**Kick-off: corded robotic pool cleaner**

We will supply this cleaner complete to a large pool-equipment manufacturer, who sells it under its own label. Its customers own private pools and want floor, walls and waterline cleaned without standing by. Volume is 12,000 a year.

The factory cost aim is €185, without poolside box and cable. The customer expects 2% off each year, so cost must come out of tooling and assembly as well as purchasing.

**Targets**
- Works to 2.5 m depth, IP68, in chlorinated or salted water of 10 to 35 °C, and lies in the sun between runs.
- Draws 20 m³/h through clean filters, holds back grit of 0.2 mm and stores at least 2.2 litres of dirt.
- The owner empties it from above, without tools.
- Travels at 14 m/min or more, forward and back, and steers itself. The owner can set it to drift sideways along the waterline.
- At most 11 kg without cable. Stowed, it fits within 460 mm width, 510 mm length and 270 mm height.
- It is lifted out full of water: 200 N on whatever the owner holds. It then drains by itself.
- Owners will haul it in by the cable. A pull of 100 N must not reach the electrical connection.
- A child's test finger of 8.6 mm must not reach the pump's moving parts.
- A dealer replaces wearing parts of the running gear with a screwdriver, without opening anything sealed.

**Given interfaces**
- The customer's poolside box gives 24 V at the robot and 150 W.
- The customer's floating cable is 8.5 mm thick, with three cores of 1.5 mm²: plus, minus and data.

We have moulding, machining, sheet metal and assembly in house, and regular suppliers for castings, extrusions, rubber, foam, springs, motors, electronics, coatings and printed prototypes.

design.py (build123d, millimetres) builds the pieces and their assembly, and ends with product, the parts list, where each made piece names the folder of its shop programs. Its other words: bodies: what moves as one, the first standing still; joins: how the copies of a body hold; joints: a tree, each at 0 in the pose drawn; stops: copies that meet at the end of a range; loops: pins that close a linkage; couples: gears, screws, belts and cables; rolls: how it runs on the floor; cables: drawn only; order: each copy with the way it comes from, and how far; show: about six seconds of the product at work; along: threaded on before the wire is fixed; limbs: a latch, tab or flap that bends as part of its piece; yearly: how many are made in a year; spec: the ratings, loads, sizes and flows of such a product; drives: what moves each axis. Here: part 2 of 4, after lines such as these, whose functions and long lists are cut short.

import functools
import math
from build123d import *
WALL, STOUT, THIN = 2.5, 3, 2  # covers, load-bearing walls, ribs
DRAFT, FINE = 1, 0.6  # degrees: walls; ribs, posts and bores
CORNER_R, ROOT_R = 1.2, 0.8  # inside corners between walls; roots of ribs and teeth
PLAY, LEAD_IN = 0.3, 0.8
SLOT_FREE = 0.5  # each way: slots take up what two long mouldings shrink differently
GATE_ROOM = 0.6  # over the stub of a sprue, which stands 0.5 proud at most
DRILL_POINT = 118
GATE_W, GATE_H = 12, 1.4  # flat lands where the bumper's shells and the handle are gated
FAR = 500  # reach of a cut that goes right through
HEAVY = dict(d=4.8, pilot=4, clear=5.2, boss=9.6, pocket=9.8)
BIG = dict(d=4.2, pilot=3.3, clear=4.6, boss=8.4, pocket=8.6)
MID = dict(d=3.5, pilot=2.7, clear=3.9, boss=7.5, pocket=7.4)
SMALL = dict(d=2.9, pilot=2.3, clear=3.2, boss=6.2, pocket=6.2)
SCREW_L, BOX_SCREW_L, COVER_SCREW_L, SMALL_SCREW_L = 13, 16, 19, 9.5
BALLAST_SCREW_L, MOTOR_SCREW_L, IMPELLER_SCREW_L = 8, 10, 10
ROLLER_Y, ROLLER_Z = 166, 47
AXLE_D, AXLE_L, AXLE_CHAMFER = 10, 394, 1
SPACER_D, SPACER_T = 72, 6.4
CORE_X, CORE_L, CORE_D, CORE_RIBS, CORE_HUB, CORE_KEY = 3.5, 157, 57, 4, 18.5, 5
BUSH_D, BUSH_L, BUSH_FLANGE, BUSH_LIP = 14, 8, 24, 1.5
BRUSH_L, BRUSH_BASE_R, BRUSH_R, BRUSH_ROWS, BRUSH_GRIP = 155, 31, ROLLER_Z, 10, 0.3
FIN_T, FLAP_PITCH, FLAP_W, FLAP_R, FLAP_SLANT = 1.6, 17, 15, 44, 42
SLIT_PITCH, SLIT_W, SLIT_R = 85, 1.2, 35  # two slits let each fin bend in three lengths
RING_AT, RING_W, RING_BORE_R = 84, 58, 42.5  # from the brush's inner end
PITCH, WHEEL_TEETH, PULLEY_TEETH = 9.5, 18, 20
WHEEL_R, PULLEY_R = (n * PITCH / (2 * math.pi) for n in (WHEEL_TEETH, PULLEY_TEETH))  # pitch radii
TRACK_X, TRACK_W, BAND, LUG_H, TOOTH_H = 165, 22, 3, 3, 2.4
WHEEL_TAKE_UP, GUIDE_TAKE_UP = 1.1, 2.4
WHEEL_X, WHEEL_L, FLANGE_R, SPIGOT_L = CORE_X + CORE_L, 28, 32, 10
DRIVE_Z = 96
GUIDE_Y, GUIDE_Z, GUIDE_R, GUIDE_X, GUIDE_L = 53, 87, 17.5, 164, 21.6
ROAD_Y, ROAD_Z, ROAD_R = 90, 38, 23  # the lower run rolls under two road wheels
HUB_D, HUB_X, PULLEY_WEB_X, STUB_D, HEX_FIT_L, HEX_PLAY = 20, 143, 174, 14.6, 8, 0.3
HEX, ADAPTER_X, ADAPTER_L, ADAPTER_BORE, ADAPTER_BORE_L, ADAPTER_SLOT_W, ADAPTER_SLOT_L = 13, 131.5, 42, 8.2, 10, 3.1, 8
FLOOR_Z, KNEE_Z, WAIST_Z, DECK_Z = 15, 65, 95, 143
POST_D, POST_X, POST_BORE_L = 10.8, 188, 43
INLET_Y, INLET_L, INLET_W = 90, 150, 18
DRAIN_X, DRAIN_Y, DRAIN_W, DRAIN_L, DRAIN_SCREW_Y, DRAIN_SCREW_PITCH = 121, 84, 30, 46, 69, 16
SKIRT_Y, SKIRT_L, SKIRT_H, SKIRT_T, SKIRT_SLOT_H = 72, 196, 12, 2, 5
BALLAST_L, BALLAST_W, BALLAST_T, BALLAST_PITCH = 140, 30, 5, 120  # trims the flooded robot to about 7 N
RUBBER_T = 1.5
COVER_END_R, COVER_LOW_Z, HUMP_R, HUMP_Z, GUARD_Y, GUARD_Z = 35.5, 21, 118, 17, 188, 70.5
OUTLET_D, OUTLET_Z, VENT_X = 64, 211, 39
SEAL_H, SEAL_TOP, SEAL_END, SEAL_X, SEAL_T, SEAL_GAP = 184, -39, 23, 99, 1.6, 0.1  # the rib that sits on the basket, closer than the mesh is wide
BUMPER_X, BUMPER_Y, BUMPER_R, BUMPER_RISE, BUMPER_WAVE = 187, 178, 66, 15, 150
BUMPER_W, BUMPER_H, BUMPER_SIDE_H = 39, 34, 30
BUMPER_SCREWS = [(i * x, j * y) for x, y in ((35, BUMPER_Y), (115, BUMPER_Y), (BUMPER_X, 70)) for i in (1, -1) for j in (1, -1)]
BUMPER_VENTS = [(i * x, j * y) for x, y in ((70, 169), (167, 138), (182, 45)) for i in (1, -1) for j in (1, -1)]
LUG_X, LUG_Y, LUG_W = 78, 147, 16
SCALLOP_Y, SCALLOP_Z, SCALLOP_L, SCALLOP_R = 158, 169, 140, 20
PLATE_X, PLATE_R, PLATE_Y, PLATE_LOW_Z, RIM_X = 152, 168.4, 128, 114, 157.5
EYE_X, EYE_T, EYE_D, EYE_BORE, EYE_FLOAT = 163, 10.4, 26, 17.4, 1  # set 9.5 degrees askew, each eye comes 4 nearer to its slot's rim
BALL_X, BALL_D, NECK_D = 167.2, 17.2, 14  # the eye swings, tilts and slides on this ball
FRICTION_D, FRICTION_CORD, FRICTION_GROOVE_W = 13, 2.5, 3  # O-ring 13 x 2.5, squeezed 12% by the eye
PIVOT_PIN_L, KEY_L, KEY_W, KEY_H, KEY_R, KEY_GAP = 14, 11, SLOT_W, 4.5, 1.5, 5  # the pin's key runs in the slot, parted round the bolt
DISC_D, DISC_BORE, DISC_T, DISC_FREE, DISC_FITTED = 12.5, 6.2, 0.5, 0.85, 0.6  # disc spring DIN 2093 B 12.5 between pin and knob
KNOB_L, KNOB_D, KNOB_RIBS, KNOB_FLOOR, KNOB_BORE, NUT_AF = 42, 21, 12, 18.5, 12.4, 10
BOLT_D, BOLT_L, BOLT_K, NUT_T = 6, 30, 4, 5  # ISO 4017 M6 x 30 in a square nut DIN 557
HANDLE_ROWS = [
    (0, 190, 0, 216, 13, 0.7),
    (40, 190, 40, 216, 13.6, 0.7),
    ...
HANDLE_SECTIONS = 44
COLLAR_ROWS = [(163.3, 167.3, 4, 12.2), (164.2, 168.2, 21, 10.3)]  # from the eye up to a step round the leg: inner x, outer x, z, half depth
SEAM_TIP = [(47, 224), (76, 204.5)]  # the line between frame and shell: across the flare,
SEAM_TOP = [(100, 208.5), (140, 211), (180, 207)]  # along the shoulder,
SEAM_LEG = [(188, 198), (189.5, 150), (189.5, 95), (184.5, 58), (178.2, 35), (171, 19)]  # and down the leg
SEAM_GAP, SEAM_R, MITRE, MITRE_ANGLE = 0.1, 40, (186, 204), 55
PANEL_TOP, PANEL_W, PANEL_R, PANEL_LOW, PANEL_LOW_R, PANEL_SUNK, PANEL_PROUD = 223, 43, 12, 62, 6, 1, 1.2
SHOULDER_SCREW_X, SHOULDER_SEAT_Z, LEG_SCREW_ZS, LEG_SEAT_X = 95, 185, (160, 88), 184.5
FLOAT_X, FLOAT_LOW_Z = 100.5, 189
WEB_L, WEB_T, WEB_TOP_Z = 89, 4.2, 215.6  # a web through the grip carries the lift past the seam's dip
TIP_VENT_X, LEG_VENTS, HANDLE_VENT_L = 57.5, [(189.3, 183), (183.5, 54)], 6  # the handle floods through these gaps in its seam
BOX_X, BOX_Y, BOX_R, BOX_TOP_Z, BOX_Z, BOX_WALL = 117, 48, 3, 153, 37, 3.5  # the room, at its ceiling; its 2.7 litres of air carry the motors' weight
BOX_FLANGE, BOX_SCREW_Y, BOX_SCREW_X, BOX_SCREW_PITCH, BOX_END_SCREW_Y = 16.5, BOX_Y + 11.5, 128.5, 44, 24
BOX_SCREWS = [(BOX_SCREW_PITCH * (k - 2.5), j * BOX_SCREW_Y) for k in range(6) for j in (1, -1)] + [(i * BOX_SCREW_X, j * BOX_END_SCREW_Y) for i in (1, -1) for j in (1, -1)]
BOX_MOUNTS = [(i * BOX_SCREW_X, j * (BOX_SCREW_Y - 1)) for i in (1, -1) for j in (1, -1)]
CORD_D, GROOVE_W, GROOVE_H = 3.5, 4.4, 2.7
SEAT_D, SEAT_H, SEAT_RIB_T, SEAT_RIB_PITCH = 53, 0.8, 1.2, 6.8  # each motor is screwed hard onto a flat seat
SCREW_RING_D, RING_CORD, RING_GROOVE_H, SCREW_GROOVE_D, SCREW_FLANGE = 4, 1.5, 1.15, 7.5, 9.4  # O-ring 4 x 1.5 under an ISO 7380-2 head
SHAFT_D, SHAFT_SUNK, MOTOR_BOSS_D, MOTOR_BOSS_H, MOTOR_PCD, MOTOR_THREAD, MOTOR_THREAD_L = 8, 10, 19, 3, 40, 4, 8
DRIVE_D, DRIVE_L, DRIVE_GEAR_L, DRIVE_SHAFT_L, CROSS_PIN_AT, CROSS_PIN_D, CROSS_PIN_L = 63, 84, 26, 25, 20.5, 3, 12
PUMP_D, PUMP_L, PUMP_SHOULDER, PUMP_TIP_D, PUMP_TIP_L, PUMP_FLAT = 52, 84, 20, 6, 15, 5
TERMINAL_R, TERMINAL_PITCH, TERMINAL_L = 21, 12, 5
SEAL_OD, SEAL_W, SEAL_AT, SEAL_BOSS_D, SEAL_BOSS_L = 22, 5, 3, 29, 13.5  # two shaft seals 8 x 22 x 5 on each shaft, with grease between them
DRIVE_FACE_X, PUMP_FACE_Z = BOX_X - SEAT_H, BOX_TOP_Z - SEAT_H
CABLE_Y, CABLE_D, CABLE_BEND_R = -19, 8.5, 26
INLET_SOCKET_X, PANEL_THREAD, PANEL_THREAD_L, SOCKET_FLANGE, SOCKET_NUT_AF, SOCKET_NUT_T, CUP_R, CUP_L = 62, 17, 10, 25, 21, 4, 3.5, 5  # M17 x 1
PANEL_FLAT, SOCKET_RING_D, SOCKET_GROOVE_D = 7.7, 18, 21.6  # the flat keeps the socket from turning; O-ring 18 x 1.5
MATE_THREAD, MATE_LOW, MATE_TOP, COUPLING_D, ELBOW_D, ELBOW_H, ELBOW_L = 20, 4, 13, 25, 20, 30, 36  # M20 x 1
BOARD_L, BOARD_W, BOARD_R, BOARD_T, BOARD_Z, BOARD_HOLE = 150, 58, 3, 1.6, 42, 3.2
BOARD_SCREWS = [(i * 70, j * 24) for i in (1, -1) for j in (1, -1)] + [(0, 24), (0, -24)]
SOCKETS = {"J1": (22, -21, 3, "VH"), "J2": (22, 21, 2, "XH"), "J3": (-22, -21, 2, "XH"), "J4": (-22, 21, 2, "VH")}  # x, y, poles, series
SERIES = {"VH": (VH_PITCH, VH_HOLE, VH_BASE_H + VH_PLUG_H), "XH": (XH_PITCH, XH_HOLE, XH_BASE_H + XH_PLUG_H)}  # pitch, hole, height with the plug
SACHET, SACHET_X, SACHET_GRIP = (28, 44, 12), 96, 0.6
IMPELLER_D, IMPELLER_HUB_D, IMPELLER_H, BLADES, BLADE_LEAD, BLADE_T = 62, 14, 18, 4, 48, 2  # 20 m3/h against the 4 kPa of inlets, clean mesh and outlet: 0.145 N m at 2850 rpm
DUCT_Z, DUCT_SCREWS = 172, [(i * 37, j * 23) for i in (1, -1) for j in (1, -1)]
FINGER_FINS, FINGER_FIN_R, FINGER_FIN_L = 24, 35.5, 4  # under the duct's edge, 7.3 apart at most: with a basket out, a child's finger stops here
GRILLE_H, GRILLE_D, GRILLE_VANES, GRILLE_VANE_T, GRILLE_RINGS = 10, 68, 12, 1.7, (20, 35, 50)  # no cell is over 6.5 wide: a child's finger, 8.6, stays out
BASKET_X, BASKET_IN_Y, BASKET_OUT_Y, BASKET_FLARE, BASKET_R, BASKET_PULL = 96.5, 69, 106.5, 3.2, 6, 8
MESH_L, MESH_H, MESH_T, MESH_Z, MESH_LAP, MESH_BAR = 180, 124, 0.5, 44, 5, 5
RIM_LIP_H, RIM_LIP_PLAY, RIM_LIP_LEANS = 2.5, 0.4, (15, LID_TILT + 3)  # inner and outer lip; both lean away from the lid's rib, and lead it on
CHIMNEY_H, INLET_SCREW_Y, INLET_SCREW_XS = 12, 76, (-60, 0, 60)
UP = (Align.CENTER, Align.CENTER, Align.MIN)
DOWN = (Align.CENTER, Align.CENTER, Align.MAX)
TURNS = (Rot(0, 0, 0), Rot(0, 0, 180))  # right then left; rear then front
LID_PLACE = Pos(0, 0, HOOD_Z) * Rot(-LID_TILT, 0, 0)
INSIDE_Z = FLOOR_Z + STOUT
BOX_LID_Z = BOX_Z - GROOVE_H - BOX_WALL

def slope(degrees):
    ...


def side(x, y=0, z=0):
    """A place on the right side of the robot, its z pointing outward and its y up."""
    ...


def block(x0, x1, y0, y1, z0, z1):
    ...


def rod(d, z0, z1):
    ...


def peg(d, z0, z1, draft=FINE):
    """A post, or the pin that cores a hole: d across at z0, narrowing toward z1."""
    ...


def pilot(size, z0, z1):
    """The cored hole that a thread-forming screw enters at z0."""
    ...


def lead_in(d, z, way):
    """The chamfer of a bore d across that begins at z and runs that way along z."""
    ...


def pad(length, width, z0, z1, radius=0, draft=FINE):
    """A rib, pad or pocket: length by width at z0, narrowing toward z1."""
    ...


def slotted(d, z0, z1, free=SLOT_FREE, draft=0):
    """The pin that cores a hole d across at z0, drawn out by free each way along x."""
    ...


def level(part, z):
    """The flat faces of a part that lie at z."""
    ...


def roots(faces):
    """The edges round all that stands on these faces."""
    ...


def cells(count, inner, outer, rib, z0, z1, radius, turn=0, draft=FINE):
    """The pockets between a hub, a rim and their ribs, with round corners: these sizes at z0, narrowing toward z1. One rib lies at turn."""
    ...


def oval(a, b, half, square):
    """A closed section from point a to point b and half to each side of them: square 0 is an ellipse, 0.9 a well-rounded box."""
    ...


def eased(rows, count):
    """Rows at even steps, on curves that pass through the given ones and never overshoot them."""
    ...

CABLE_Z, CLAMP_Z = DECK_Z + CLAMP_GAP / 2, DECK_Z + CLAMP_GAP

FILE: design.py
# ---------------------------------------------------------------- bumper


def wave(y):
    """How far the bumper has risen at y, from 0 at the ends to 1 in the middle."""
    return (1 + math.cos(math.pi * min(abs(y) / BUMPER_WAVE, 1))) / 2


def bumper_z(y):
    return DECK_Z + BUMPER_RISE * wave(y)


@functools.cache
def bumper_quarter(inset=0):
    run, turn = BUMPER_X - BUMPER_R, BUMPER_R * math.pi / 2
    sections = []
    for k in range(29):
        s = k * (run + turn + BUMPER_Y - BUMPER_R) / 28
        angle = min(max(s - run, 0), turn) / BUMPER_R
        out = Vector(math.sin(angle), math.cos(angle))
        at = Vector(min(s, run), BUMPER_Y - BUMPER_R - max(s - run - turn, 0)) + out * BUMPER_R
        high = (BUMPER_H + (BUMPER_SIDE_H - BUMPER_H) * wave(at.Y)) / 2 - inset
        at += Vector(0, 0, bumper_z(at.Y))
        sections.append(oval(at - out * (BUMPER_W / 2 - inset), at + out * (BUMPER_W / 2 - inset), (0, 0, high), 0.3))
    return Solid.make_loft(sections)


def under_wave(lift=0):
    """All that lies under the joint between the bumper's two shells."""
    with BuildPart() as under:
        with BuildSketch(Plane.YZ):
            with BuildLine():
                Spline([(y, bumper_z(y) + lift) for y in range(-BUMPER_WAVE, BUMPER_WAVE + 1, 15)], tangents=[(1, 0), (1, 0)])
                Polyline((BUMPER_WAVE, DECK_Z + lift), (FAR, DECK_Z + lift), (FAR, 0), (-FAR, 0), (-FAR, DECK_Z + lift), (-BUMPER_WAVE, DECK_Z + lift))
            make_face()
        extrude(amount=FAR, both=True)
    return under.part


def scallop(grow=0):
    """Room for a finger in front of the latch."""
    with BuildPart() as hollow:
        with BuildSketch():
            Ellipse(SCALLOP_L / 2 + grow, SCALLOP_R + grow)
            split(bisect_by=Plane.XZ, keep=Keep.BOTTOM)
        revolve(axis=Axis.X)
    return Pos(0, SCALLOP_Y, SCALLOP_Z) * Rot(135, 0, 0) * hollow.part


def corner(points):
    return [(x, y) for x, y in points if x > 0 and y > 0]


def gate_land(z0, z1):
    edge = BUMPER_Y + BUMPER_W / 2
    return block(0, GATE_W / 2 + 0.5, edge - 1, edge + 0.1, DECK_Z + z0, DECK_Z + z1)


def make_bumper_top():
    with BuildPart() as shell:
        add(bumper_quarter())
        add(bumper_quarter(WALL).cut(scallop(WALL)), mode=Mode.SUBTRACT)
        add(gate_land(-1, GATE_H + 0.3))
        add(under_wave(), mode=Mode.SUBTRACT)
        for x, y in corner(BUMPER_SCREWS):
            top = (BUMPER_H + (BUMPER_SIDE_H - BUMPER_H) * wave(y)) / 2 - WALL
            with Locations((x, y, bumper_z(y))):
                add(peg(MID["boss"], top + 1.2, -3))
                add(pilot(MID, -3, top - 1.5), mode=Mode.SUBTRACT)
        add(scallop(), mode=Mode.SUBTRACT)
        with Locations((LUG_X, LUG_Y + 3.5)):
            add(pad(LUG_W, 19, DECK_Z, DECK_Z + STOUT, radius=2))
        with Locations((LUG_X, LUG_Y)):
            add(rod(MID["clear"], DECK_Z, DECK_Z + STOUT), mode=Mode.SUBTRACT)
        with Locations(*corner(BUMPER_VENTS)):  # the loop floods through these
            add(rod(4, DECK_Z, FAR), mode=Mode.SUBTRACT)
        mirror(about=Plane.YZ)
        mirror(about=Plane.XZ)
    return shell.part


def make_bumper_bottom():
    """The top shell's bosses sit in slots that all point at the middle of the loop, so that they centre it however the two have shrunk."""
    pocket = MID["pocket"] + 2 * SLOT_FREE
    with BuildPart() as shell:
        add(bumper_quarter())
        add(bumper_quarter(WALL), mode=Mode.SUBTRACT)
        add(gate_land(-GATE_H - 0.3, 1))
        add(under_wave(-0.02), mode=Mode.INTERSECT)
        for x, y in corner(BUMPER_SCREWS):
            with Locations((x, y, bumper_z(y))):
                add(peg(pocket + 2 * THIN + 0.2, -BUMPER_H, -1.5).intersect(Pos(-x, -y, -bumper_z(y)) * bumper_quarter(1.2)))
                add(peg(pocket, -BUMPER_H, -3 - WALL), mode=Mode.SUBTRACT)
                add([slotted(MID["clear"], -8, 0), slotted(MID["boss"], -3, 0)], rotation=(0, 0, math.degrees(math.atan2(y, x))), mode=Mode.SUBTRACT)
        with Locations((LUG_X, BUMPER_Y), (BUMPER_X, BUMPER_Y - BUMPER_R)):  # drain holes
            add(rod(5, 0, DECK_Z), mode=Mode.SUBTRACT)
        mirror(about=Plane.YZ)
        mirror(about=Plane.XZ)
    return shell.part


# ---------------------------------------------------------------- handle


@functools.cache
def handle_body(inset=0, short=0):
    """The right half of the handle, or what lies inset within it; it may end some sections short of the eye."""
    sections = []
    for xi, zi, xo, zo, half, square in eased(HANDLE_ROWS, HANDLE_SECTIONS)[:HANDLE_SECTIONS - short]:
        a, b = Vector(xi, 0, zi), Vector(xo, 0, zo)
        step = (b - a).normalized() * inset
        sections.append(oval(a + step, b - step, (0, half - inset, 0), square))
    return Solid.make_loft(sections)


def handle_room(inset=WALL):
    return handle_body(inset, 1)


def beyond_seam(gap=0):
    """All on the shell's side of the seam, moved outward by gap."""
    with BuildPart() as prism:
        with BuildSketch(Plane.XZ) as outline:
            with BuildLine():
                Polyline((SEAM_TIP[0][0], 300), *SEAM_TIP)
                top = Spline(SEAM_TIP[1], *SEAM_TOP)
                leg = Spline(*SEAM_LEG)
                Spline(SEAM_TOP[-1], SEAM_LEG[0], tangents=[top % 1, leg % 0])
                Polyline(SEAM_LEG[-1], (180, 14), (300, 0), (300, 300), (SEAM_TIP[0][0], 300))
            make_face()
            fillet(outline.vertices().sort_by_distance(SEAM_TIP[1])[0], SEAM_R)  # a corner here would notch the frame
        extrude(amount=60, both=True)
    return Pos(gap, 0, gap) * prism.part


def panel_outline(grow=0):
    with BuildPart() as prism:
        with BuildSketch(Plane.YZ.offset(LEG_SEAT_X + 5)) as outline:
            top, low = PANEL_W / 2 + grow, PANEL_LOW_R + grow
            Polygon((low, PANEL_LOW - low), (top, PANEL_TOP + grow), (-top, PANEL_TOP + grow), (-low, PANEL_LOW - low), align=None)
            fillet(outline.vertices().group_by(Axis.Y)[-1], PANEL_R + grow)
            fillet(outline.vertices().group_by(Axis.Y)[0], low)
        extrude(amount=30)
    return prism.part


LEG_BOSS_X, SHOULDER_BOSS_Z = LEG_SEAT_X + WALL, SHOULDER_SEAT_Z + 3.4
LEG_GATE = side(206.2, 0, 194)


def leg_holes():
    return [side(0, 0, z) * peg(MID["clear"] + 0.2, LEG_BOSS_X, EYE_X) for z in LEG_SCREW_ZS]


def shoulder_pocket():
    return Pos(SHOULDER_SCREW_X, 0) * peg(17, SHOULDER_SEAT_Z - 5, SHOULDER_SEAT_Z, 20).fuse(rod(HEAVY["clear"], SHOULDER_SEAT_Z, SHOULDER_BOSS_Z))


def neck_pocket():
    """Cores out the neck between eye and leg."""
    return side(0, 0, EYE_D / 2 + 4.5) * pad(9.6, 12, EYE_X + 25, EYE_X + 3.2, 2, DRAFT)


def moulded_frame():
    with BuildPart() as frame:
        add(handle_body())
        with Locations(side(0)):
            add(peg(EYE_D, EYE_X, EYE_X + EYE_T))
        with BuildPart():
            for inner, outer, z, half in COLLAR_ROWS:
                with BuildSketch(Plane(((inner + outer) / 2, 0, z))):
                    RectangleRounded(outer - inner, 2 * half, 1.9)
            loft(ruled=True)
        add(block(EYE_X + 0.5, EYE_X + EYE_T - 0.5, -0.3, GATE_H + 0.5, -EYE_D / 2 - 0.05, -EYE_D / 2 + 1))
        with Locations((SHOULDER_SCREW_X, 0)):  # raised ring round the shoulder's screw
            add(peg(25, SHOULDER_SEAT_Z + 3, SHOULDER_SEAT_Z - WALL, 25))
        add(handle_room(), mode=Mode.SUBTRACT)
        add(beyond_seam(), mode=Mode.SUBTRACT)
        with BuildPart():
            with Locations(*[side(0, 0, z) for z in LEG_SCREW_ZS]):
                add(peg(MID["pocket"] + 2 * THIN + 0.8, EYE_X, LEG_BOSS_X))
            with Locations(side(0, 0, WEB_TOP_Z)):
                add(Pos(0, -20) * pad(WEB_T, 40, 0, WEB_L))
            add(handle_room(WALL / 2), mode=Mode.INTERSECT)
        seams = frame.edges(Select.NEW).filter_by(GeomType.BSPLINE)
        fillet([edge for edge in seams if edge.length > 4 * WEB_T], CORNER_R)  # roots of the web and of the legs' bosses
        with BuildPart():
            add(block(SHOULDER_SCREW_X - 22, SHOULDER_SCREW_X + 5, -5, 5, SHOULDER_SEAT_Z, SHOULDER_BOSS_Z))
            add(handle_room(WALL / 2), mode=Mode.INTERSECT)
        add([*leg_holes(), shoulder_pocket(), neck_pocket()], mode=Mode.SUBTRACT)
        add([block(x - THIN, x + THIN, -FAR, FAR, z - HANDLE_VENT_L / 2, z + HANDLE_VENT_L / 2) for x, z in LEG_VENTS], mode=Mode.SUBTRACT)
        with Locations(side(0)):
            add([peg(EYE_BORE + 0.1, EYE_X + EYE_T, EYE_X), lead_in(EYE_BORE + 0.1, EYE_X + EYE_T, -1)], mode=Mode.SUBTRACT)
        mirror(about=Plane.YZ)
    return frame.part


LEG_POCKETS = [turn * side(LEG_SEAT_X - 0.22, 0, z) for turn in TURNS for z in LEG_SCREW_ZS]


def make_handle_frame():
    """The pockets of the leg screws face each other, and are drilled after moulding."""
    with BuildPart() as frame:
        add(moulded_frame())
        with Locations(*LEG_POCKETS):
            add([rod(MID["pocket"], 0, EYE_X - LEG_SEAT_X), peg(MID["pocket"], 0, 1.5, DRILL_POINT / 2)], mode=Mode.SUBTRACT)
    return frame.part


def past_mitre(gap=0):
    """All on the leg's side of the shell's mitre."""
    return Pos(MITRE[0], 0, MITRE[1]) * Rot(0, -MITRE_ANGLE, 0) * block(-FAR, FAR, -FAR, FAR, -FAR, -gap)


@functools.cache
def dark_shell():
    """One shell over shoulder and leg. It is moulded in two pieces and cemented at a mitre over the corner."""
    with BuildPart() as shell:
        add(handle_body())
        add(handle_room(), mode=Mode.SUBTRACT)
        add(beyond_seam(SEAM_GAP), mode=Mode.INTERSECT)
    return shell.part


def make_shoulder_shell():
    with BuildPart() as shell:
        add(dark_shell())
        add(past_mitre(), mode=Mode.SUBTRACT)
        with Locations((TIP_VENT_X, 0)):
            add(pad(5, 2 * HANDLE_VENT_L, WEB_TOP_Z + 10, WEB_TOP_Z - 5, 1.5, DRAFT), mode=Mode.SUBTRACT)
        with BuildPart():
            with Locations((SHOULDER_SCREW_X, 0)):
                add(peg(HEAVY["boss"] + 0.6, SHOULDER_BOSS_Z + 55, SHOULDER_BOSS_Z))
                add(peg(HEAVY["pilot"] + 0.3, SHOULDER_BOSS_Z, SHOULDER_BOSS_Z + 44.5), mode=Mode.SUBTRACT)
            add(handle_room(WALL / 2), mode=Mode.INTERSECT)
    return shell.part


def make_leg_shell():
    with BuildPart() as shell:
        add(dark_shell())
        add(past_mitre(0.04), mode=Mode.INTERSECT)
        add(panel_outline(0.2).cut(handle_body(PANEL_SUNK)), mode=Mode.SUBTRACT)
        add(LEG_GATE * peg(6, -0.6, 0, 10))  # the sprue feeds this land, under a pocket of the panel
        add(LEG_GATE * rod(14, 0, 1), mode=Mode.SUBTRACT)
        with Locations(*[side(0, 0, z) for z in LEG_SCREW_ZS]):
            add(rod(MID["boss"] + 0.6, LEG_BOSS_X, FAR), mode=Mode.SUBTRACT)
    return shell.part


def make_leg_panel():
    """Its two bosses reach through the shell, and the frame's screws draw it into its recess."""
    with BuildPart() as panel:
        add(handle_body(-PANEL_PROUD))
        add(panel_outline(), mode=Mode.INTERSECT)
        add(handle_body(PANEL_SUNK - 0.1), mode=Mode.SUBTRACT)
        add(LEG_GATE * peg(8, -2, GATE_ROOM, 10), mode=Mode.SUBTRACT)
        with BuildPart():
            for z, deep in zip(LEG_SCREW_ZS, (17, 12.5)):
                with Locations(side(0, 0, z)):
                    add(peg(MID["boss"], LEG_BOSS_X + 25, LEG_BOSS_X))
                    add(pilot(MID, LEG_BOSS_X, LEG_BOSS_X + deep), mode=Mode.SUBTRACT)
            add(handle_body(), mode=Mode.INTERSECT)
    return panel.part


def make_handle_float():
    """Closed-cell foam that fills a shoulder."""
    with BuildPart() as foam:
        add(handle_room(WALL + 0.2))
        with Locations(Pos(FLOAT_X + 60, 0, FLOAT_LOW_Z + 40) * Rot(90, 0, 0)):
            add(pad(120, 80, 0, 40, 3, 1.5).fuse(pad(120, 80, 0, -40, 3, 1.5)), mode=Mode.INTERSECT)
    return foam.part


SHANK_L, KNOB_FOOT = EYE_X + EYE_T + EYE_FLOAT - RIM_X, PIVOT_PIN_L + DISC_FITTED


def make_pivot_pin():
    """The handle's eye rides on its ball, braked by the O-ring in its groove; its key keeps it from turning with the handle. z = 0 bears on the slot's rim."""
    ball = BALL_X - RIM_X
    with BuildPart() as pin:
        add(pad(KEY_L, KEY_W, 0, -KEY_H, KEY_R))
        chamfer(level(pin, -KEY_H).edges(), 0.4)
        add([pad(KEY_GAP, NECK_D, -KEY_H, 0), peg(BOLT_D + 0.6, -KEY_H, 0)], mode=Mode.SUBTRACT)
        Cylinder(NECK_D / 2, PIVOT_PIN_L, align=UP)
        with Locations((0, 0, ball)):
            Sphere(BALL_D / 2)
        split(bisect_by=Plane.XY.offset(PIVOT_PIN_L), keep=Keep.BOTTOM)
        with BuildSketch(Plane.XZ):
            with Locations((FRICTION_D / 2, ball)):
                Rectangle(BALL_D, FRICTION_GROOVE_W, align=(Align.MIN, Align.CENTER))
        revolve(axis=Axis.Z, mode=Mode.SUBTRACT)
        add(peg(BOLT_D + 0.7, PIVOT_PIN_L, 0), mode=Mode.SUBTRACT)
    return pin.part


def make_knob():
    """Turns the bolt, and through the disc spring under its foot clamps the pin against the slot's rim. z = 0 is that rim."""
    with BuildPart() as knob:
        add([peg(NECK_D, SHANK_L, KNOB_FOOT), peg(KNOB_D - 2, SHANK_L, KNOB_L), peg(KNOB_D, SHANK_L, SHANK_L + 1.5)])
        with PolarLocations(KNOB_D / 2 - 1.2, KNOB_RIBS):
            add(peg(2.3, SHANK_L, KNOB_L - 1))
        add([peg(BOLT_D + 0.4, KNOB_FLOOR, KNOB_FOOT), peg(KNOB_BORE, KNOB_L, KNOB_FLOOR + BOLT_K + 1)], mode=Mode.SUBTRACT)
        with BuildSketch(Plane.XY.offset(KNOB_FLOOR + BOLT_K + 1)):
            RegularPolygon(NUT_AF / 2 + 0.09, 6, major_radius=False)
        extrude(amount=-BOLT_K - 1, taper=FINE, mode=Mode.SUBTRACT)
    return knob.part


def make_knob_cap():
    """A soft plug, 4% over the knob's bore, with a ring that grips."""
    with BuildPart() as cap:
        add([rod(KNOB_D - 3, 0, 1), peg(KNOB_D - 3, 1, THIN, 40), peg(KNOB_BORE + 0.5, 0, -7)])
        add(peg(KNOB_BORE + 0.8, -3.5, -5.5, 8))
        add(peg(7, THIN, -5, 3), mode=Mode.SUBTRACT)
    return cap.part


# ---------------------------------------------------------------- tracks and rollers

# The track's pitch line, anticlockwise as seen from the right: y, z and radius of what it runs round (negative: its back does)
END_R, TOP_R = WHEEL_R - WHEEL_TAKE_UP, PULLEY_R - WHEEL_TAKE_UP
LOW_R, BACK_R = ROAD_R + TOOTH_H + BAND / 2 - PLAY, GUIDE_R + LUG_H + BAND / 2 - GUIDE_TAKE_UP
TRACK_RUN = [(ROAD_Y, ROAD_Z, LOW_R), (ROLLER_Y, ROLLER_Z, END_R), (GUIDE_Y, GUIDE_Z, -BACK_R), (0, DRIVE_Z, TOP_R),
             (-GUIDE_Y, GUIDE_Z, -BACK_R), (-ROLLER_Y, ROLLER_Z, END_R), (-ROAD_Y, ROAD_Z, LOW_R)]
HEADINGS = [math.atan2(b[1] - a[1], b[0] - a[0]) + math.asin((a[2] - b[2]) / math.dist(a[:2], b[:2])) for a, b in zip(TRACK_RUN[-1:] + TRACK_RUN, TRACK_RUN)]
WRAPS = [(after - before) % (2 * math.pi) - 2 * math.pi * (r < 0) for before, after, (_, _, r) in zip(HEADINGS, HEADINGS[1:] + HEADINGS, TRACK_RUN)]


def on_track(k, heading, out=0):
    y, z, r = TRACK_RUN[k]
    return Vector(y + (r + out) * math.sin(heading), z - (r + out) * math.cos(heading))


STRAIGHTS = [(on_track(k, h) - on_track(k - 1, h)).length for k, h in enumerate(HEADINGS)]
ARCS = [wrap * r for wrap, (_, _, r) in zip(WRAPS, TRACK_RUN)]
TRACK_L = sum(STRAIGHTS) + sum(ARCS)
TRACK_TEETH = 2 * math.ceil(TRACK_L / PITCH / 2)


def tooth_place(n):
    """Where the track's tooth n is, counted from the middle of the lower run: x along the track, y toward its inside."""
    s = (n * TRACK_L / TRACK_TEETH + STRAIGHTS[0] / 2) % TRACK_L
    for k, heading in enumerate(HEADINGS):
        if s < STRAIGHTS[k]:
            return Location(on_track(k - 1, heading) + Vector(math.cos(heading), math.sin(heading)) * s, (0, 0, math.degrees(heading)))
        s -= STRAIGHTS[k]
        if s < ARCS[k]:
            heading += s / TRACK_RUN[k][2]
            return Location(on_track(k, heading), (0, 0, math.degrees(heading)))
        s -= ARCS[k]


def in_mesh(k):
    """The turn that sets a gap of wheel k of the run on the tooth in the middle of its wrap."""
    middle = sum(STRAIGHTS[:k + 1]) + sum(ARCS[:k]) + ARCS[k] / 2 - STRAIGHTS[0] / 2
    at = tooth_place(round(middle / TRACK_L * TRACK_TEETH)).position
    return Rot(0, 0, math.degrees(math.atan2(at.Y - TRACK_RUN[k][1], at.X - TRACK_RUN[k][0])))


def track_outline(out):
    with BuildSketch() as outline:
        with BuildLine():
            for k, (heading, wrap) in enumerate(zip(HEADINGS, WRAPS)):
                Line(on_track(k - 1, heading, out), on_track(k, heading, out))
                ThreePointArc(*[on_track(k, heading + wrap * f, out) for f in (0, 0.5, 1)])
        make_face()
    return outline.sketch


def make_track():
    with BuildPart() as track:
        with BuildSketch():
            add(track_outline(BAND / 2))
            add(track_outline(-BAND / 2), mode=Mode.SUBTRACT)
            with Locations(*[tooth_place(n) for n in range(TRACK_TEETH)]):
                Polygon((-2.3, 0), (2.3, 0), (1.3, BAND / 2 + TOOTH_H), (-1.3, BAND / 2 + TOOTH_H), align=None)
            with Locations(*[tooth_place(n) for n in range(0, TRACK_TEETH, 2)]):
                Polygon((2.8, 0), (-2.8, 0), (-1.5, -BAND / 2 - LUG_H), (1.5, -BAND / 2 - LUG_H), align=None)
        extrude(amount=TRACK_W)
    return track.part


def toothed_wheel(radius, teeth, hub, spokes):
    """Flange, toothed rim, spokes and hub of a track wheel, from z = 0; hub is its diameter on the flange."""
    tip = radius - BAND / 2
    root = tip - TOOTH_H - 0.4
    bore, easing = 2 * (root - 1.5), (WHEEL_L - STOUT) * slope(FINE)
    with BuildPart() as wheel:
        add(peg(2 * tip, STOUT, WHEEL_L))
        with BuildSketch(Plane.XY.offset(WHEEL_L)) as gaps:
            with PolarLocations(0, teeth):
                Polygon((root - PLAY, -1.8), (tip + 1, -3.2), (tip + 1, 3.2), (root - PLAY, 1.8), align=None)
            fillet([corner for corner in gaps.vertices() if math.hypot(corner.X, corner.Y) < tip], CORNER_R)
        extrude(amount=STOUT - WHEEL_L, taper=FINE, mode=Mode.SUBTRACT)
        add(rod(2 * FLANGE_R, 0, STOUT))
        add(cells(spokes, hub - 2 * easing, bore, THIN - 2 * easing, WHEEL_L, STOUT, CORNER_R), mode=Mode.SUBTRACT)
        for face in level(wheel, STOUT):
            fillet(roots([face]) or face.edges(), ROOT_R)
    return wheel.part


CORE_BORE = CORE_D - 3.8
CORE_RIB_T = 1.4


def make_end_wheel():
    """Runs on the axle and takes the track; the slots of its spigot drive the core's ribs. The axle carrier keeps it on."""
    with BuildPart() as wheel:
        add(toothed_wheel(WHEEL_R, WHEEL_TEETH, AXLE_D + 2 * WALL + 1, 6))
        add(cells(CORE_RIBS, CORE_BORE - PLAY - 2 * WALL, CORE_BORE - PLAY, CORE_RIB_T + 0.2, 0, -SPIGOT_L, CORNER_R - 0.1, 45))
        fillet(roots(level(wheel, 0)), ROOT_R - 0.1)
        add(peg(AXLE_D + 0.85, WHEEL_L, 0), mode=Mode.SUBTRACT)
        with PolarLocations(15, 6, 30):  # the roller floods and drains through these
            add(rod(6, 0, STOUT), mode=Mode.SUBTRACT)
    return wheel.part


def make_drive_pulley():
    """Its hub runs in the chassis's collar and its outer bore on the cover's stub, each with 0.3 of play."""
    hub, web = HUB_X - WHEEL_X, PULLEY_WEB_X - WHEEL_X
    with BuildPart() as pulley:
        add([toothed_wheel(PULLEY_R, PULLEY_TEETH, HUB_D + 0.4, 5), peg(HUB_D, 0, hub)])
        add([peg(STUB_D + 0.05, WHEEL_L, web + WALL), lead_in(STUB_D - 0.6, WHEEL_L, -1)], mode=Mode.SUBTRACT)
        fillet([*roots(level(pulley, 0)), *level(pulley, web + WALL).edges()], ROOT_R)
        for start, end, loose, draft in ((hub, web - HEX_FIT_L, PLAY, FINE), (web - HEX_FIT_L, web, 0, 0)):  # the adapter is led in loosely, and fits the hexagon's far end
            with BuildSketch(Plane.XY.offset(start)):
                RegularPolygon((HEX + HEX_PLAY) / 2 + loose, 6, major_radius=False)
                with PolarLocations((HEX + HEX_PLAY) / 3 ** 0.5 - CORNER_R + 0.05, 6):  # round reliefs, so that no corner is a notch
                    Circle(CORNER_R + loose)
            extrude(amount=end - start, taper=draft, mode=Mode.SUBTRACT)
    return pulley.part


def idler(radius):
    """A smooth wheel for a post of the chassis, the same either way round."""
    half = GUIDE_L / 2
    with BuildPart() as wheel:
        add([peg(2 * radius, 0, way * half) for way in (1, -1)])
        chamfer([edge for k in (0, -1) for edge in wheel.edges().filter_by(GeomType.CIRCLE).group_by(Axis.Z)[k]], 1.2)
        for way in (1, -1):
            add(peg(2 * (radius - WALL), way * half, way * WALL / 2), mode=Mode.SUBTRACT)
            add(peg(POST_D + 2 * WALL, 0, way * half))
            fillet(level(wheel, way * WALL / 2).edges(), CORNER_R)
        for way in (1, -1):
            add([peg(POST_D - 0.1, way * half, 0), lead_in(POST_D - 0.1, way * half, -way)], mode=Mode.SUBTRACT)
    return wheel.part


def make_guide_wheel():
    """Holds the track round the drive pulley. It goes on last, and stretches the track."""
    return idler(GUIDE_R)


def make_road_wheel():
    """Holds the lower run down, rolling on the tips of its teeth."""
    return idler(ROAD_R)


def make_adapter():
    """Hexagon bar, bored for the motor's shaft and slotted for its cross pin.."""
    with BuildPart() as adapter:
        with BuildSketch():
            RegularPolygon(HEX / 2, 6, major_radius=False)
        extrude(amount=ADAPTER_L)
        with BuildSketch(Plane.XZ):  # lead-in at the pulley's end
            Polygon((HEX / 2 - 0.5, ADAPTER_L), (HEX / 2 + 1.5, ADAPTER_L - 2), (HEX / 2 + 1.5, ADAPTER_L), align=None)
        revolve(axis=Axis.Z, mode=Mode.SUBTRACT)
        with BuildSketch(Plane.XZ):
            Polygon((0, 0), (ADAPTER_BORE / 2 + 0.5, 0), (ADAPTER_BORE / 2, 0.5), (ADAPTER_BORE / 2, ADAPTER_BORE_L), (0, ADAPTER_BORE_L + ADAPTER_BORE / 2 / slope(70)), align=None)
        revolve(axis=Axis.Z, mode=Mode.SUBTRACT)
        Box(ADAPTER_SLOT_W, 2 * HEX, ADAPTER_SLOT_L, align=UP, mode=Mode.SUBTRACT)
    return adapter.part


def make_axle():
    with BuildPart() as axle:
        Cylinder(AXLE_D / 2, AXLE_L)
        chamfer(axle.edges().filter_by(GeomType.CIRCLE), AXLE_CHAMFER)
    return axle.part


def make_roller_core():
    with BuildPart() as core:
        Cylinder(CORE_D / 2, CORE_L, align=UP)
        Box(CORE_D + 2, CORE_KEY, CORE_L, align=UP)  # two keys for the brush
        fillet(core.edges(Select.NEW).filter_by(Axis.Z), ROOT_R)
        for end, way in ((0, 1), (CORE_L, -1)):
            seat = end + way * (BUSH_LIP + BUSH_L)
            add(cells(CORE_RIBS, CORE_HUB, CORE_BORE, CORE_RIB_T, end, CORE_L / 2, CORNER_R, 45), mode=Mode.SUBTRACT)
            add(lead_in(CORE_BORE, end, way).cut(peg(CORE_BORE - 14, end + 2 * way, end, 45)), mode=Mode.SUBTRACT)  # leads the wheel's spigot in, and clears its root
            add([rod(CORE_HUB + 2, end, end + way * BUSH_LIP), rod(BUSH_D, end, seat), peg(BUSH_D - 0.8, seat, CORE_L / 2)], mode=Mode.SUBTRACT)
    return core.part


def make_bush():
    """The core's ribs key its flange."""
    with BuildPart() as bush:
        with BuildSketch(Plane.XZ):
            bore, seat = AXLE_D / 2 + 0.12, BUSH_D / 2 - 0.05
            Polygon((bore + 0.4, 0), (BUSH_FLANGE / 2, 0), (BUSH_FLANGE / 2, BUSH_LIP), (seat, BUSH_LIP), (seat, BUSH_L - 1), (seat - 0.4, BUSH_L), (bore, BUSH_L), (bore, 0.4), align=None)
        revolve(axis=Axis.Z)
        with PolarLocations(CORE_HUB / 2 + 0.2, CORE_RIBS, 45):
            Box(BUSH_FLANGE / 2, CORE_RIB_T + 0.4, BUSH_LIP, align=(Align.MIN, Align.CENTER, Align.MIN), mode=Mode.SUBTRACT)
    return bush.part


def make_spacer():
    half = SPACER_T / 2
    with BuildPart() as spacer:
        Cylinder(SPACER_D / 2, SPACER_T)
        fillet(spacer.edges().filter_by(GeomType.CIRCLE), 1.5)
        for way in (1, -1):
            add(peg(SPACER_D - 2 * STOUT, way * half, way * WALL / 2, 5).cut(peg(CORE_HUB - 1.5, 0, way * half)), mode=Mode.SUBTRACT)
        Cylinder(AXLE_D / 2 + 0.15, SPACER_T, mode=Mode.SUBTRACT)
    return spacer.part

def make_brush():
    """Long fins with slanted flaps between them."""
    count = int(BRUSH_L / FLAP_PITCH)
    with BuildPart() as brush:
        with BuildSketch():
            Circle(BRUSH_BASE_R)
            with PolarLocations(0, BRUSH_ROWS):
                Polygon((BRUSH_BASE_R - 1, -FIN_T * 0.65), (BRUSH_R - 0.1, -FIN_T * 0.35), (BRUSH_R - 0.1, FIN_T * 0.35), (BRUSH_BASE_R - 1, FIN_T * 0.65), align=None)
        extrude(amount=BRUSH_L)
        with BuildSketch(Plane.XZ):
            with Locations(*[(SLIT_R, (BRUSH_L + j * SLIT_PITCH) / 2) for j in (1, -1)]):
                Rectangle(BRUSH_R, SLIT_W, align=(Align.MIN, Align.CENTER))
        revolve(axis=Axis.Z, mode=Mode.SUBTRACT)
        flap = pad(FLAP_W, FIN_T + 0.2, BRUSH_BASE_R - 1.5, FLAP_R, draft=1.5)
        add([Rot(0, 0, (row + 0.5) * 360 / BRUSH_ROWS) * Pos(0, 0, BRUSH_L / 2 + (k - (count - 1) / 2) * FLAP_PITCH) * Rot(0, 90, 0) * Rot(0, 0, FLAP_SLANT * (-1) ** (k + row)) * flap
             for row in range(BRUSH_ROWS) for k in range(count)])
        with BuildSketch():
            Circle(CORE_D / 2 - BRUSH_GRIP)
            Rectangle(CORE_D + 2, CORE_KEY)
        extrude(amount=BRUSH_L, mode=Mode.SUBTRACT)
    return brush.part


def make_foam_ring():
    """Slides over the brush and grips the tips of its flaps; the fins fold down under it."""
    with BuildPart() as ring:
        with BuildSketch():
            Circle(BRUSH_R)
            Circle(RING_BORE_R, mode=Mode.SUBTRACT)
        extrude(amount=RING_W)
    return ring.part


# ---------------------------------------------------------------- motor unit

BOX_GROW = (BOX_TOP_Z - BOX_Z) * slope(FINE)  # the room widens by this toward its mouth
MOUTH_L, MOUTH_W, MOUTH_R = 2 * (BOX_X + BOX_GROW), 2 * (BOX_Y + BOX_GROW), BOX_R + BOX_GROW
BOX_OUT_X, BOX_ROOF_Z, SEAT_LOW_Z = BOX_X + BOX_WALL + 0.8, BOX_TOP_Z + BOX_WALL, DRIVE_Z - SEAT_D / 2 - 1
FLANGE_L, FLANGE_W = 2 * (BOX_X + BOX_FLANGE), 2 * (BOX_Y + BOX_FLANGE)
MOTOR_HOLES = [(i * MOTOR_PCD / 8 ** 0.5, j * MOTOR_PCD / 8 ** 0.5) for i in (1, -1) for j in (1, -1)]
WALL_SEATS = [turn * side(BOX_X, 0, DRIVE_Z) for turn in TURNS] + [Pos(0, 0, BOX_TOP_Z)]  # right, left, pump
SCREW_SEATS = [seat * Pos(x, y, wall) for seat, wall in zip(WALL_SEATS, (BOX_OUT_X - BOX_X, BOX_OUT_X - BOX_X, BOX_WALL)) for x, y in MOTOR_HOLES]


def box_room():
    with BuildPart() as room:
        add(pad(MOUTH_L, MOUTH_W, BOX_Z, BOX_TOP_Z, MOUTH_R))
        fillet(room.edges().group_by(Axis.Z)[-1], BOX_WALL / 2)
    return room.part


def motor_seats():
    """Ribs with plumb crests on each drafted end wall, one on either side of each screw, and a ring under the roof."""
    low, top = DRIVE_Z - MOTOR_PCD / 2, BOX_TOP_Z + 1
    tip, root = SEAT_RIB_T / 2, SEAT_RIB_T / 2 + (top - low) * slope(FINE)
    with BuildPart() as ribs:
        with BuildSketch(Plane.YZ.offset(DRIVE_FACE_X)):
            with Locations(*[(y + j * SEAT_RIB_PITCH / 2, 0) for _, y in MOTOR_HOLES[:2] for j in (1, -1)]):
                Polygon((-tip, low), (0, low - tip), (tip, low), (root, top), (-root, top), align=None)
        extrude(amount=SEAT_H + BOX_GROW + 1)
    return [*[turn * ribs.part for turn in TURNS], rod(SEAT_D, PUMP_FACE_Z, top)]


def keyed_hole(d, flat, z0, z1):
    return rod(d, z0, z1).cut(block(flat, d, -d, d, -FAR, FAR))


def make_motor_box():
    with BuildPart() as box:
        add(pad(MOUTH_L + 2 * BOX_WALL, MOUTH_W + 2 * BOX_WALL, BOX_Z, BOX_ROOF_Z, MOUTH_R + BOX_WALL))
        fillet(box.edges().group_by(Axis.Z)[-1], WALL)
        add(pad(FLANGE_L, FLANGE_W, BOX_Z, BOX_Z + BOX_WALL, 5))
        fillet(roots(level(box, BOX_Z + BOX_WALL)), BOX_WALL / 2)
        add(block(-BOX_OUT_X, BOX_OUT_X, -BOX_Y + BOX_R, BOX_Y - BOX_R, SEAT_LOW_Z, BOX_TOP_Z))
        for x, y in BOX_SCREWS:
            end = abs(x) > BOX_X
            with Locations((x, y)):
                add(peg(MID["boss"], BOX_Z + 1, BOX_Z + SCREW_L))
                with Locations((-math.copysign(5, x), 0) if end else (0, -math.copysign(5, y))):
                    add(pad(7, THIN, BOX_Z + 1, BOX_Z + SCREW_L - 2), rotation=(0, 0, 0 if end else 90))
                add(pilot(MID, BOX_Z, BOX_Z + SCREW_L - 2), mode=Mode.SUBTRACT)
        with Locations(*DUCT_SCREWS):
            add(peg(MID["boss"], BOX_ROOF_Z - 1, DUCT_Z))
            fillet(roots(level(box, BOX_ROOF_Z)), CORNER_R)
            add(pilot(MID, DUCT_Z, BOX_ROOF_Z + 0.5), mode=Mode.SUBTRACT)
        with PolarLocations(FINGER_FIN_R, FINGER_FINS, 180 / FINGER_FINS):  # finger guard below the impeller
            add(pad(FINGER_FIN_L, THIN, BOX_ROOF_Z - 1, DUCT_Z - PLAY, ROOT_R))
        add(box_room(), mode=Mode.SUBTRACT)
        add(motor_seats())
        with Locations(*WALL_SEATS):
            add(peg(SEAL_BOSS_D, 1, SEAL_BOSS_L))
            add([rod(MOTOR_BOSS_D + 0.1, -SEAT_H, SEAL_AT), rod(SEAL_OD, SEAL_AT, SEAL_BOSS_L), peg(SEAL_OD + 1, SEAL_BOSS_L, SEAL_BOSS_L - 0.6, 45)], mode=Mode.SUBTRACT)
            with Locations(*MOTOR_HOLES):
                add(rod(MOTOR_THREAD + 0.3, -SEAT_H, 6), mode=Mode.SUBTRACT)
        with Locations(*SCREW_SEATS):
            add(rod(SCREW_GROOVE_D, -RING_GROOVE_H, 0), mode=Mode.SUBTRACT)
        with Locations((INLET_SOCKET_X, CABLE_Y)):
            add(keyed_hole(PANEL_THREAD + 0.3, PANEL_FLAT + 0.15, BOX_TOP_Z, BOX_ROOF_Z), mode=Mode.SUBTRACT)
        with Locations(*BOX_MOUNTS):
            add(rod(BIG["clear"], BOX_Z, BOX_Z + BOX_WALL), mode=Mode.SUBTRACT)
    return box.part


def mouth_ring(inner, outer, z0, z1):
    """A rib that follows the box's mouth, between two distances outside it at its root."""
    top = inner + abs(z1 - z0) * slope(FINE)
    return pad(MOUTH_L + 2 * outer, MOUTH_W + 2 * outer, z0, z1, MOUTH_R + outer).cut(pad(MOUTH_L + 2 * top, MOUTH_W + 2 * top, z1, z0, MOUTH_R + top))


GROOVE_IN = -0.2


def make_box_lid():
    top = BOX_LID_Z + BOX_WALL
    with BuildPart() as lid:
        with BuildSketch(Plane.XY.offset(BOX_LID_Z)):
            RectangleRounded(FLANGE_L, FLANGE_W, 5)
            with GridLocations(FLANGE_L, FLANGE_W, 2, 2):  # room for the chassis's four bosses
                RectangleRounded(21, 23, 4, mode=Mode.SUBTRACT)
        extrude(amount=BOX_WALL, taper=DRAFT)
        add(mouth_ring(GROOVE_IN - THIN, GROOVE_IN, top, BOX_Z + 4))  # pilot, and inner wall of the gasket's groove
        add(mouth_ring(GROOVE_IN + GROOVE_W, GROOVE_IN + GROOVE_W + THIN, top, BOX_Z))
        with Locations(*BOX_SCREWS):
            add(peg(MID["boss"] + 2, top, BOX_Z))
            add(peg(MID["clear"] + 0.2, BOX_Z, BOX_LID_Z, DRAFT), mode=Mode.SUBTRACT)
        with Locations(*BOARD_SCREWS):
            add(peg(SMALL["boss"], top, BOARD_Z))
            add(pilot(SMALL, BOARD_Z, BOARD_Z - SMALL_SCREW_L + 0.8), mode=Mode.SUBTRACT)
        with Locations((SACHET_X, 0)):  # the desiccant is wedged into this pocket
            length, width, rim = SACHET[0] - 2 * SACHET_GRIP, SACHET[1] - 2 * SACHET_GRIP, top + SACHET[2] - 2
            add(pad(length + 2 * THIN, width + 2 * THIN, top, rim, 3 + THIN).cut(pad(length, width, rim, top, 3)))
    return lid.part


def make_box_gasket():
    out = GROOVE_IN + GROOVE_W / 2
    with BuildPart() as gasket:
        with BuildSketch(mode=Mode.PRIVATE) as path:
            RectangleRounded(MOUTH_L + 2 * out, MOUTH_W + 2 * out, MOUTH_R + out)
        line = path.sketch.faces()[0].outer_wire()
        with BuildSketch(Plane(line @ 0, z_dir=line % 0)):
            Circle(CORD_D / 2)
        sweep(path=line)
    return gasket.part


def make_impeller():
    """Four twisted blades on a hub with a D-bore; z = 0 stands on the shaft's shoulder. It turns anticlockwise, seen from above."""
    easing = PUMP_TIP_L * slope(FINE) + 0.01
    with BuildPart() as impeller:
        add([Rot(0, 0, 360 * k / BLADES) * blade() for k in range(BLADES)])
        add(rod(IMPELLER_D, 0, IMPELLER_H), mode=Mode.INTERSECT)
        add([peg(IMPELLER_HUB_D, IMPELLER_H / 2, z) for z in (0, IMPELLER_H)])
        with BuildSketch():
            Circle(PUMP_TIP_D / 2 + easing)
            with Locations((PUMP_FLAT - PUMP_TIP_D / 2 + easing, 0)):
                Rectangle(5, 10, align=(Align.MIN, Align.CENTER), mode=Mode.SUBTRACT)
        extrude(amount=PUMP_TIP_L, taper=FINE, mode=Mode.SUBTRACT)
        add(rod(3.3, 0, IMPELLER_H), mode=Mode.SUBTRACT)
    return impeller.part


def blade_line(r):
    """Half the width of a blade at radius r, and the height of its leading edge over its middle."""
    half = 0.62 * r
    return half, -BLADE_LEAD * half / (2 * math.pi * r) * (1 + 0.004 * (IMPELLER_D / 2 - r))


def blade():
    with BuildPart() as part:
        for r in (IMPELLER_HUB_D / 2 - 2, IMPELLER_D / 2 + 1):
            half, rise = blade_line(r)
            thick = BLADE_T * math.hypot(1, rise / half) / 2
            with BuildSketch(Plane.YZ.offset(r)):
                with Locations((0, IMPELLER_H / 2)):
                    Polygon((-half, -rise - thick), (half, rise - thick), (half, rise + thick), (-half, -rise + thick), align=None)
        loft(ruled=True)
    return part.part


def make_duct():
    top, bore = OUTLET_Z - GRILLE_H, IMPELLER_D + 1.6
    with BuildPart() as duct:
        add(peg(bore + 2 * WALL + 0.6, DUCT_Z, top))
        with BuildSketch(Plane.XY.offset(DUCT_Z)):
            for x, y in DUCT_SCREWS[:2]:
                SlotCenterToCenter(2 * math.hypot(x, y), 11, rotation=math.degrees(math.atan2(y, x)))
        extrude(amount=STOUT, taper=DRAFT)
        with PolarLocations(GRILLE_D / 2 + 1.2, 4):  # ribs that rise into the grille's notches
            add(pad(4.8, THIN + 0.7, DUCT_Z, top + GRILLE_H / 2 - 0.5))
        add([peg(bore + 0.7, DUCT_Z, top), peg(bore + 3, DUCT_Z, DUCT_Z + 2.5, 30)], mode=Mode.SUBTRACT)
        with Locations(*DUCT_SCREWS):
            add(rod(MID["clear"], DUCT_Z, DUCT_Z + STOUT), mode=Mode.SUBTRACT)
    return duct.part


def make_board():
    with BuildPart() as board:
        with BuildSketch():
            RectangleRounded(BOARD_L, BOARD_W, BOARD_R)
            with Locations(*BOARD_SCREWS):
                Circle(BOARD_HOLE / 2, mode=Mode.SUBTRACT)
            for x, y, poles, series in SOCKETS.values():
                pitch, hole, _ = SERIES[series]
                with Locations((x, y)), GridLocations(pitch, 0, poles, 1):
                    Circle(hole / 2, mode=Mode.SUBTRACT)
        extrude(amount=BOARD_T)
    return board.part


def make_ballast():
    with BuildPart() as bar:
        Box(BALLAST_L, BALLAST_W, BALLAST_T, align=UP)
        with GridLocations(BALLAST_PITCH, 0, 2, 1):
            Cylinder(MOTOR_THREAD / 2, BALLAST_T, align=UP, mode=Mode.SUBTRACT)
    return bar.part


# ---------------------------------------------------------------- filters and flaps

BASKET_TOP_Z = 225
FLAP_Z = INSIDE_Z + CHIMNEY_H


def basket_body(inset=0):
    """A basket's outside, or its room, before its rim is cut to the lid's slope."""
    with BuildPart() as body:
        for z in (INSIDE_Z + max(inset, 0), BASKET_TOP_Z + abs(inset)):
            grow, flare = (z - INSIDE_Z) * slope(FINE) - inset, (z - INSIDE_Z) * slope(BASKET_FLARE) - inset
            with BuildSketch(Plane.XY.offset(z)):
                with Locations((0, BASKET_IN_Y - grow)):
                    RectangleRounded(2 * (BASKET_X + grow), BASKET_OUT_Y + flare - BASKET_IN_Y + grow, BASKET_R - inset, align=(Align.CENTER, Align.MIN))
        loft(ruled=True)
    return body.part


def over_rim(lift=0):
    return LID_PLACE * block(-FAR, FAR, -FAR, FAR, SEAL_H - SEAL_GAP + lift, FAR)


def rim_lips():
    """One on each long side of the rim, inside the lid's rib. As the mesh fills, the flow bows the walls out and presses the lips against that rib."""
    rim, top = SEAL_H - SEAL_GAP, SEAL_H - SEAL_GAP + RIM_LIP_H
    inner, outer = SEAL_TOP + SEAL_T + RIM_LIP_PLAY, SEAL_END - SEAL_T - RIM_LIP_PLAY
    inner_top, outer_top = inner + RIM_LIP_H * slope(RIM_LIP_LEANS[0]), outer - RIM_LIP_H * slope(RIM_LIP_LEANS[1])
    with BuildPart() as lips:
        with BuildSketch(Plane.YZ):
            Polygon((inner, rim), (outer, rim), (outer_top, top), (inner_top, top), align=None)
        extrude(amount=BASKET_X - BASKET_R, both=True)
    return LID_PLACE * lips.part


def make_basket():
    wide, high = (MESH_L - 2 * MESH_LAP - 2 * MESH_BAR) / 3, (MESH_H - 2 * MESH_LAP - MESH_BAR) / 2
    with BuildPart() as basket:
        add(basket_body())
        add(basket_body(-WALL).intersect(over_rim(-THIN)))  # rim to lift it by
        add(over_rim(), mode=Mode.SUBTRACT)
        add(rim_lips())
        add(basket_body(THIN), mode=Mode.SUBTRACT)
        with Locations((0, INLET_Y)):
            add(pad(INLET_L + 2 * THIN, INLET_W + 2 * THIN, INSIDE_Z + 1, FLAP_Z, 6))
            add(pad(INLET_L, INLET_W, INSIDE_Z, FLAP_Z, 4), mode=Mode.SUBTRACT)
        with Locations(*[(x, INLET_SCREW_Y) for x in INLET_SCREW_XS]):
            add([peg(SMALL["boss"], INSIDE_Z + 1, FLAP_Z), Pos(0, 3) * pad(THIN, 3, INSIDE_Z + 1, FLAP_Z)])
            add(pilot(SMALL, FLAP_Z, INSIDE_Z + THIN), mode=Mode.SUBTRACT)
        with BuildSketch(Plane.XZ):
            with Locations((0, MESH_Z + MESH_H / 2)):
                with GridLocations(wide + MESH_BAR, high + MESH_BAR, 3, 2):
                    RectangleRounded(wide, high, 4)
        extrude(amount=-FAR, mode=Mode.SUBTRACT)
    return basket.part


def make_mesh():
    """Polyester, 180 microns."""
    with BuildPart() as mesh:
        with BuildSketch():
            RectangleRounded(MESH_L, MESH_H, 3)
        extrude(amount=MESH_T)
    return mesh.part


def mesh_place(outer):
    """On the inside of a basket's outer or inner wall."""
    lean, y, way = (BASKET_FLARE, BASKET_OUT_Y - THIN, 1) if outer else (FINE, BASKET_IN_Y + THIN, -1)
    z = MESH_Z + MESH_H / 2
    return Pos(0, y + way * (z - INSIDE_Z) * slope(lean), z) * Rot(way * (90 - lean), 0, 0)


INLET_FLAP_Y0, INLET_FLAP_Y1 = INLET_SCREW_Y - 4.7, INLET_Y + INLET_W / 2 + STOUT


def make_inlet_flap():
    with BuildPart() as flap:
        with BuildSketch():
            with Locations((0, INLET_FLAP_Y0)):
                RectangleRounded(INLET_L + 2 * STOUT, INLET_FLAP_Y1 - INLET_FLAP_Y0, 3, align=(Align.CENTER, Align.MIN))
            with Locations(*[(x, INLET_SCREW_Y) for x in INLET_SCREW_XS]):
                Circle(SMALL["clear"] / 2, mode=Mode.SUBTRACT)
        extrude(amount=RUBBER_T)
    return flap.part


def make_drain_flap():
    """Suction holds it shut under the floor; lifted out of the pool, the water pushes it open."""
    with BuildPart() as flap:
        with BuildSketch():
            RectangleRounded(DRAIN_W, DRAIN_L, 4)
            with Locations((0, DRAIN_SCREW_Y - DRAIN_Y)):
                with GridLocations(DRAIN_SCREW_PITCH, 0, 2, 1):
                    Circle(SMALL["clear"] / 2, mode=Mode.SUBTRACT)
        extrude(amount=RUBBER_T)
    return flap.part


def make_skirt():
    with BuildPart() as skirt:
        with BuildSketch():
            RectangleRounded(SKIRT_L, SKIRT_H, 1)
        extrude(amount=SKIRT_T)
    return skirt.part


# ---------------------------------------------------------------- bought parts


def motor_can(d, length, gear=0):
    """A motor behind its face at z = 0, with centring boss, four tapped holes and two terminals."""
    with BuildPart() as can:
        Cylinder(d / 2, length, align=DOWN)
        fillet(can.edges().group_by(Axis.Z)[0], 2)
        chamfer(can.edges().group_by(Axis.Z)[-1], 0.5)
        for z in (gear or 8, length - 10):  # joints of gearbox or end shield, can and brush cover
            add(rod(d + 2, -z, -z - 1).cut(rod(d - 1, 0, -length)), mode=Mode.SUBTRACT)
        add([rod(MOTOR_BOSS_D, 0, MOTOR_BOSS_H), rod(18, -length, -length - 3)])
        with Locations((TERMINAL_R, 0, -length)):
            with GridLocations(0, TERMINAL_PITCH, 1, 2):
                Box(2.8, 0.8, TERMINAL_L, align=DOWN)
        with Locations(*MOTOR_HOLES):
            Cylinder(MOTOR_THREAD / 2, MOTOR_THREAD_L, align=DOWN, mode=Mode.SUBTRACT)
        add(rod(SHAFT_D + 0.06, MOTOR_BOSS_H, -SHAFT_SUNK), mode=Mode.SUBTRACT)
    return can.part


def make_gearmotor():
    return motor_can(DRIVE_D, DRIVE_L, DRIVE_GEAR_L)


def make_gearmotor_shaft():
    """The seals go on over a thin fitting sleeve, which covers the cross hole; its mouths are countersunk."""
    with BuildPart() as shaft:
        add(rod(SHAFT_D, -SHAFT_SUNK, DRIVE_SHAFT_L))
        chamfer(shaft.edges().group_by(Axis.Z)[-1], 0.7)
        with Locations(Pos(0, 0, CROSS_PIN_AT) * Rot(90, 0, 0)):
            Cylinder(CROSS_PIN_D / 2, SHAFT_D + 1, mode=Mode.SUBTRACT)
            add([peg(CROSS_PIN_D + 1.6, way * (SHAFT_D / 2 + 0.2), way * (SHAFT_D / 2 - 0.8), 45) for way in (1, -1)], mode=Mode.SUBTRACT)
    return shaft.part


def make_pump_motor():
    return motor_can(PUMP_D, PUMP_L)


def make_pump_shaft():
    with BuildPart() as shaft:
        add([rod(SHAFT_D, -SHAFT_SUNK, PUMP_SHOULDER - 2), rod(PUMP_TIP_D, PUMP_SHOULDER, PUMP_SHOULDER + PUMP_TIP_L)])
        add(peg(SHAFT_D, PUMP_SHOULDER - 2, PUMP_SHOULDER, 15))  # leads the seals' lips on
        add(block(PUMP_FLAT - PUMP_TIP_D / 2, 5, -5, 5, PUMP_SHOULDER, FAR), mode=Mode.SUBTRACT)
        add(rod(3, PUMP_SHOULDER + PUMP_TIP_L, PUMP_SHOULDER + PUMP_TIP_L - IMPELLER_SCREW_L), mode=Mode.SUBTRACT)
    return shaft.part


def make_shaft_seal():
    """Its open side, at +z, faces the water."""
    r, h, w = SHAFT_D / 2, (SEAL_OD - SHAFT_D) / 2, SEAL_W
    ring = [(0.93, 0), (1, 0.1), (1, 0.9), (0.93, 1), (0.76, 1), (0.72, 0.95), (0.72, 0.28)]
    lip = [(0.3, 0.28), (0.25, 0.42), (0.3, 0.56), (0.3, 0.76), (0.36, 0.8), (0.36, 0.88), (0.3, 0.95), (0.23, 0.95), (0, 0.72), (0.2, 0.28), (0, 0.1), (0.22, 0)]
    with BuildPart() as seal:
        with BuildSketch(Plane.XZ):
            Polygon(*[(r + a * h, b * w) for a, b in ring], *[(r + a * w, b * w) for a, b in lip], align=None)
        revolve(axis=Axis.Z)
    return seal.part


def hexagon(across, z0, z1):
    with BuildPart() as part:
        with BuildSketch(Plane.XY.offset(z0)):
            RegularPolygon(across / 2, 6, major_radius=False)
        extrude(amount=z1 - z0)
    return part.part


def make_cable_socket():
    """z = 0 is the panel's outer face. Its flange bears on that, round the groove of its O-ring."""
    with BuildPart() as socket:
        add([rod(SOCKET_FLANGE, 0, MATE_LOW - 0.5), rod(MATE_THREAD, MATE_LOW - 0.5, MATE_TOP)])
        add(rod(SOCKET_GROOVE_D, 0, RING_GROOVE_H).cut(rod(PANEL_THREAD, 0, RING_GROOVE_H)), mode=Mode.SUBTRACT)
        add(keyed_hole(PANEL_THREAD, PANEL_FLAT, -PANEL_THREAD_L, 0))
        with PolarLocations(CUP_R, 3):
            add(rod(2.4, -PANEL_THREAD_L, -PANEL_THREAD_L - CUP_L))
    return socket.part


def make_o_ring(bore, cord):
    with BuildPart() as ring:
        Torus((bore + cord) / 2, cord / 2)
    return ring.part


EXIT_Z = HUMP_Z + math.sqrt(HUMP_R ** 2 - CABLE_Y ** 2) + CABLE_D / 2 + 0.1  # the cable leaves over the side cover's hump
DROOP = math.acos(1 - (CABLE_Z - EXIT_Z) / (2 * CABLE_BEND_R))
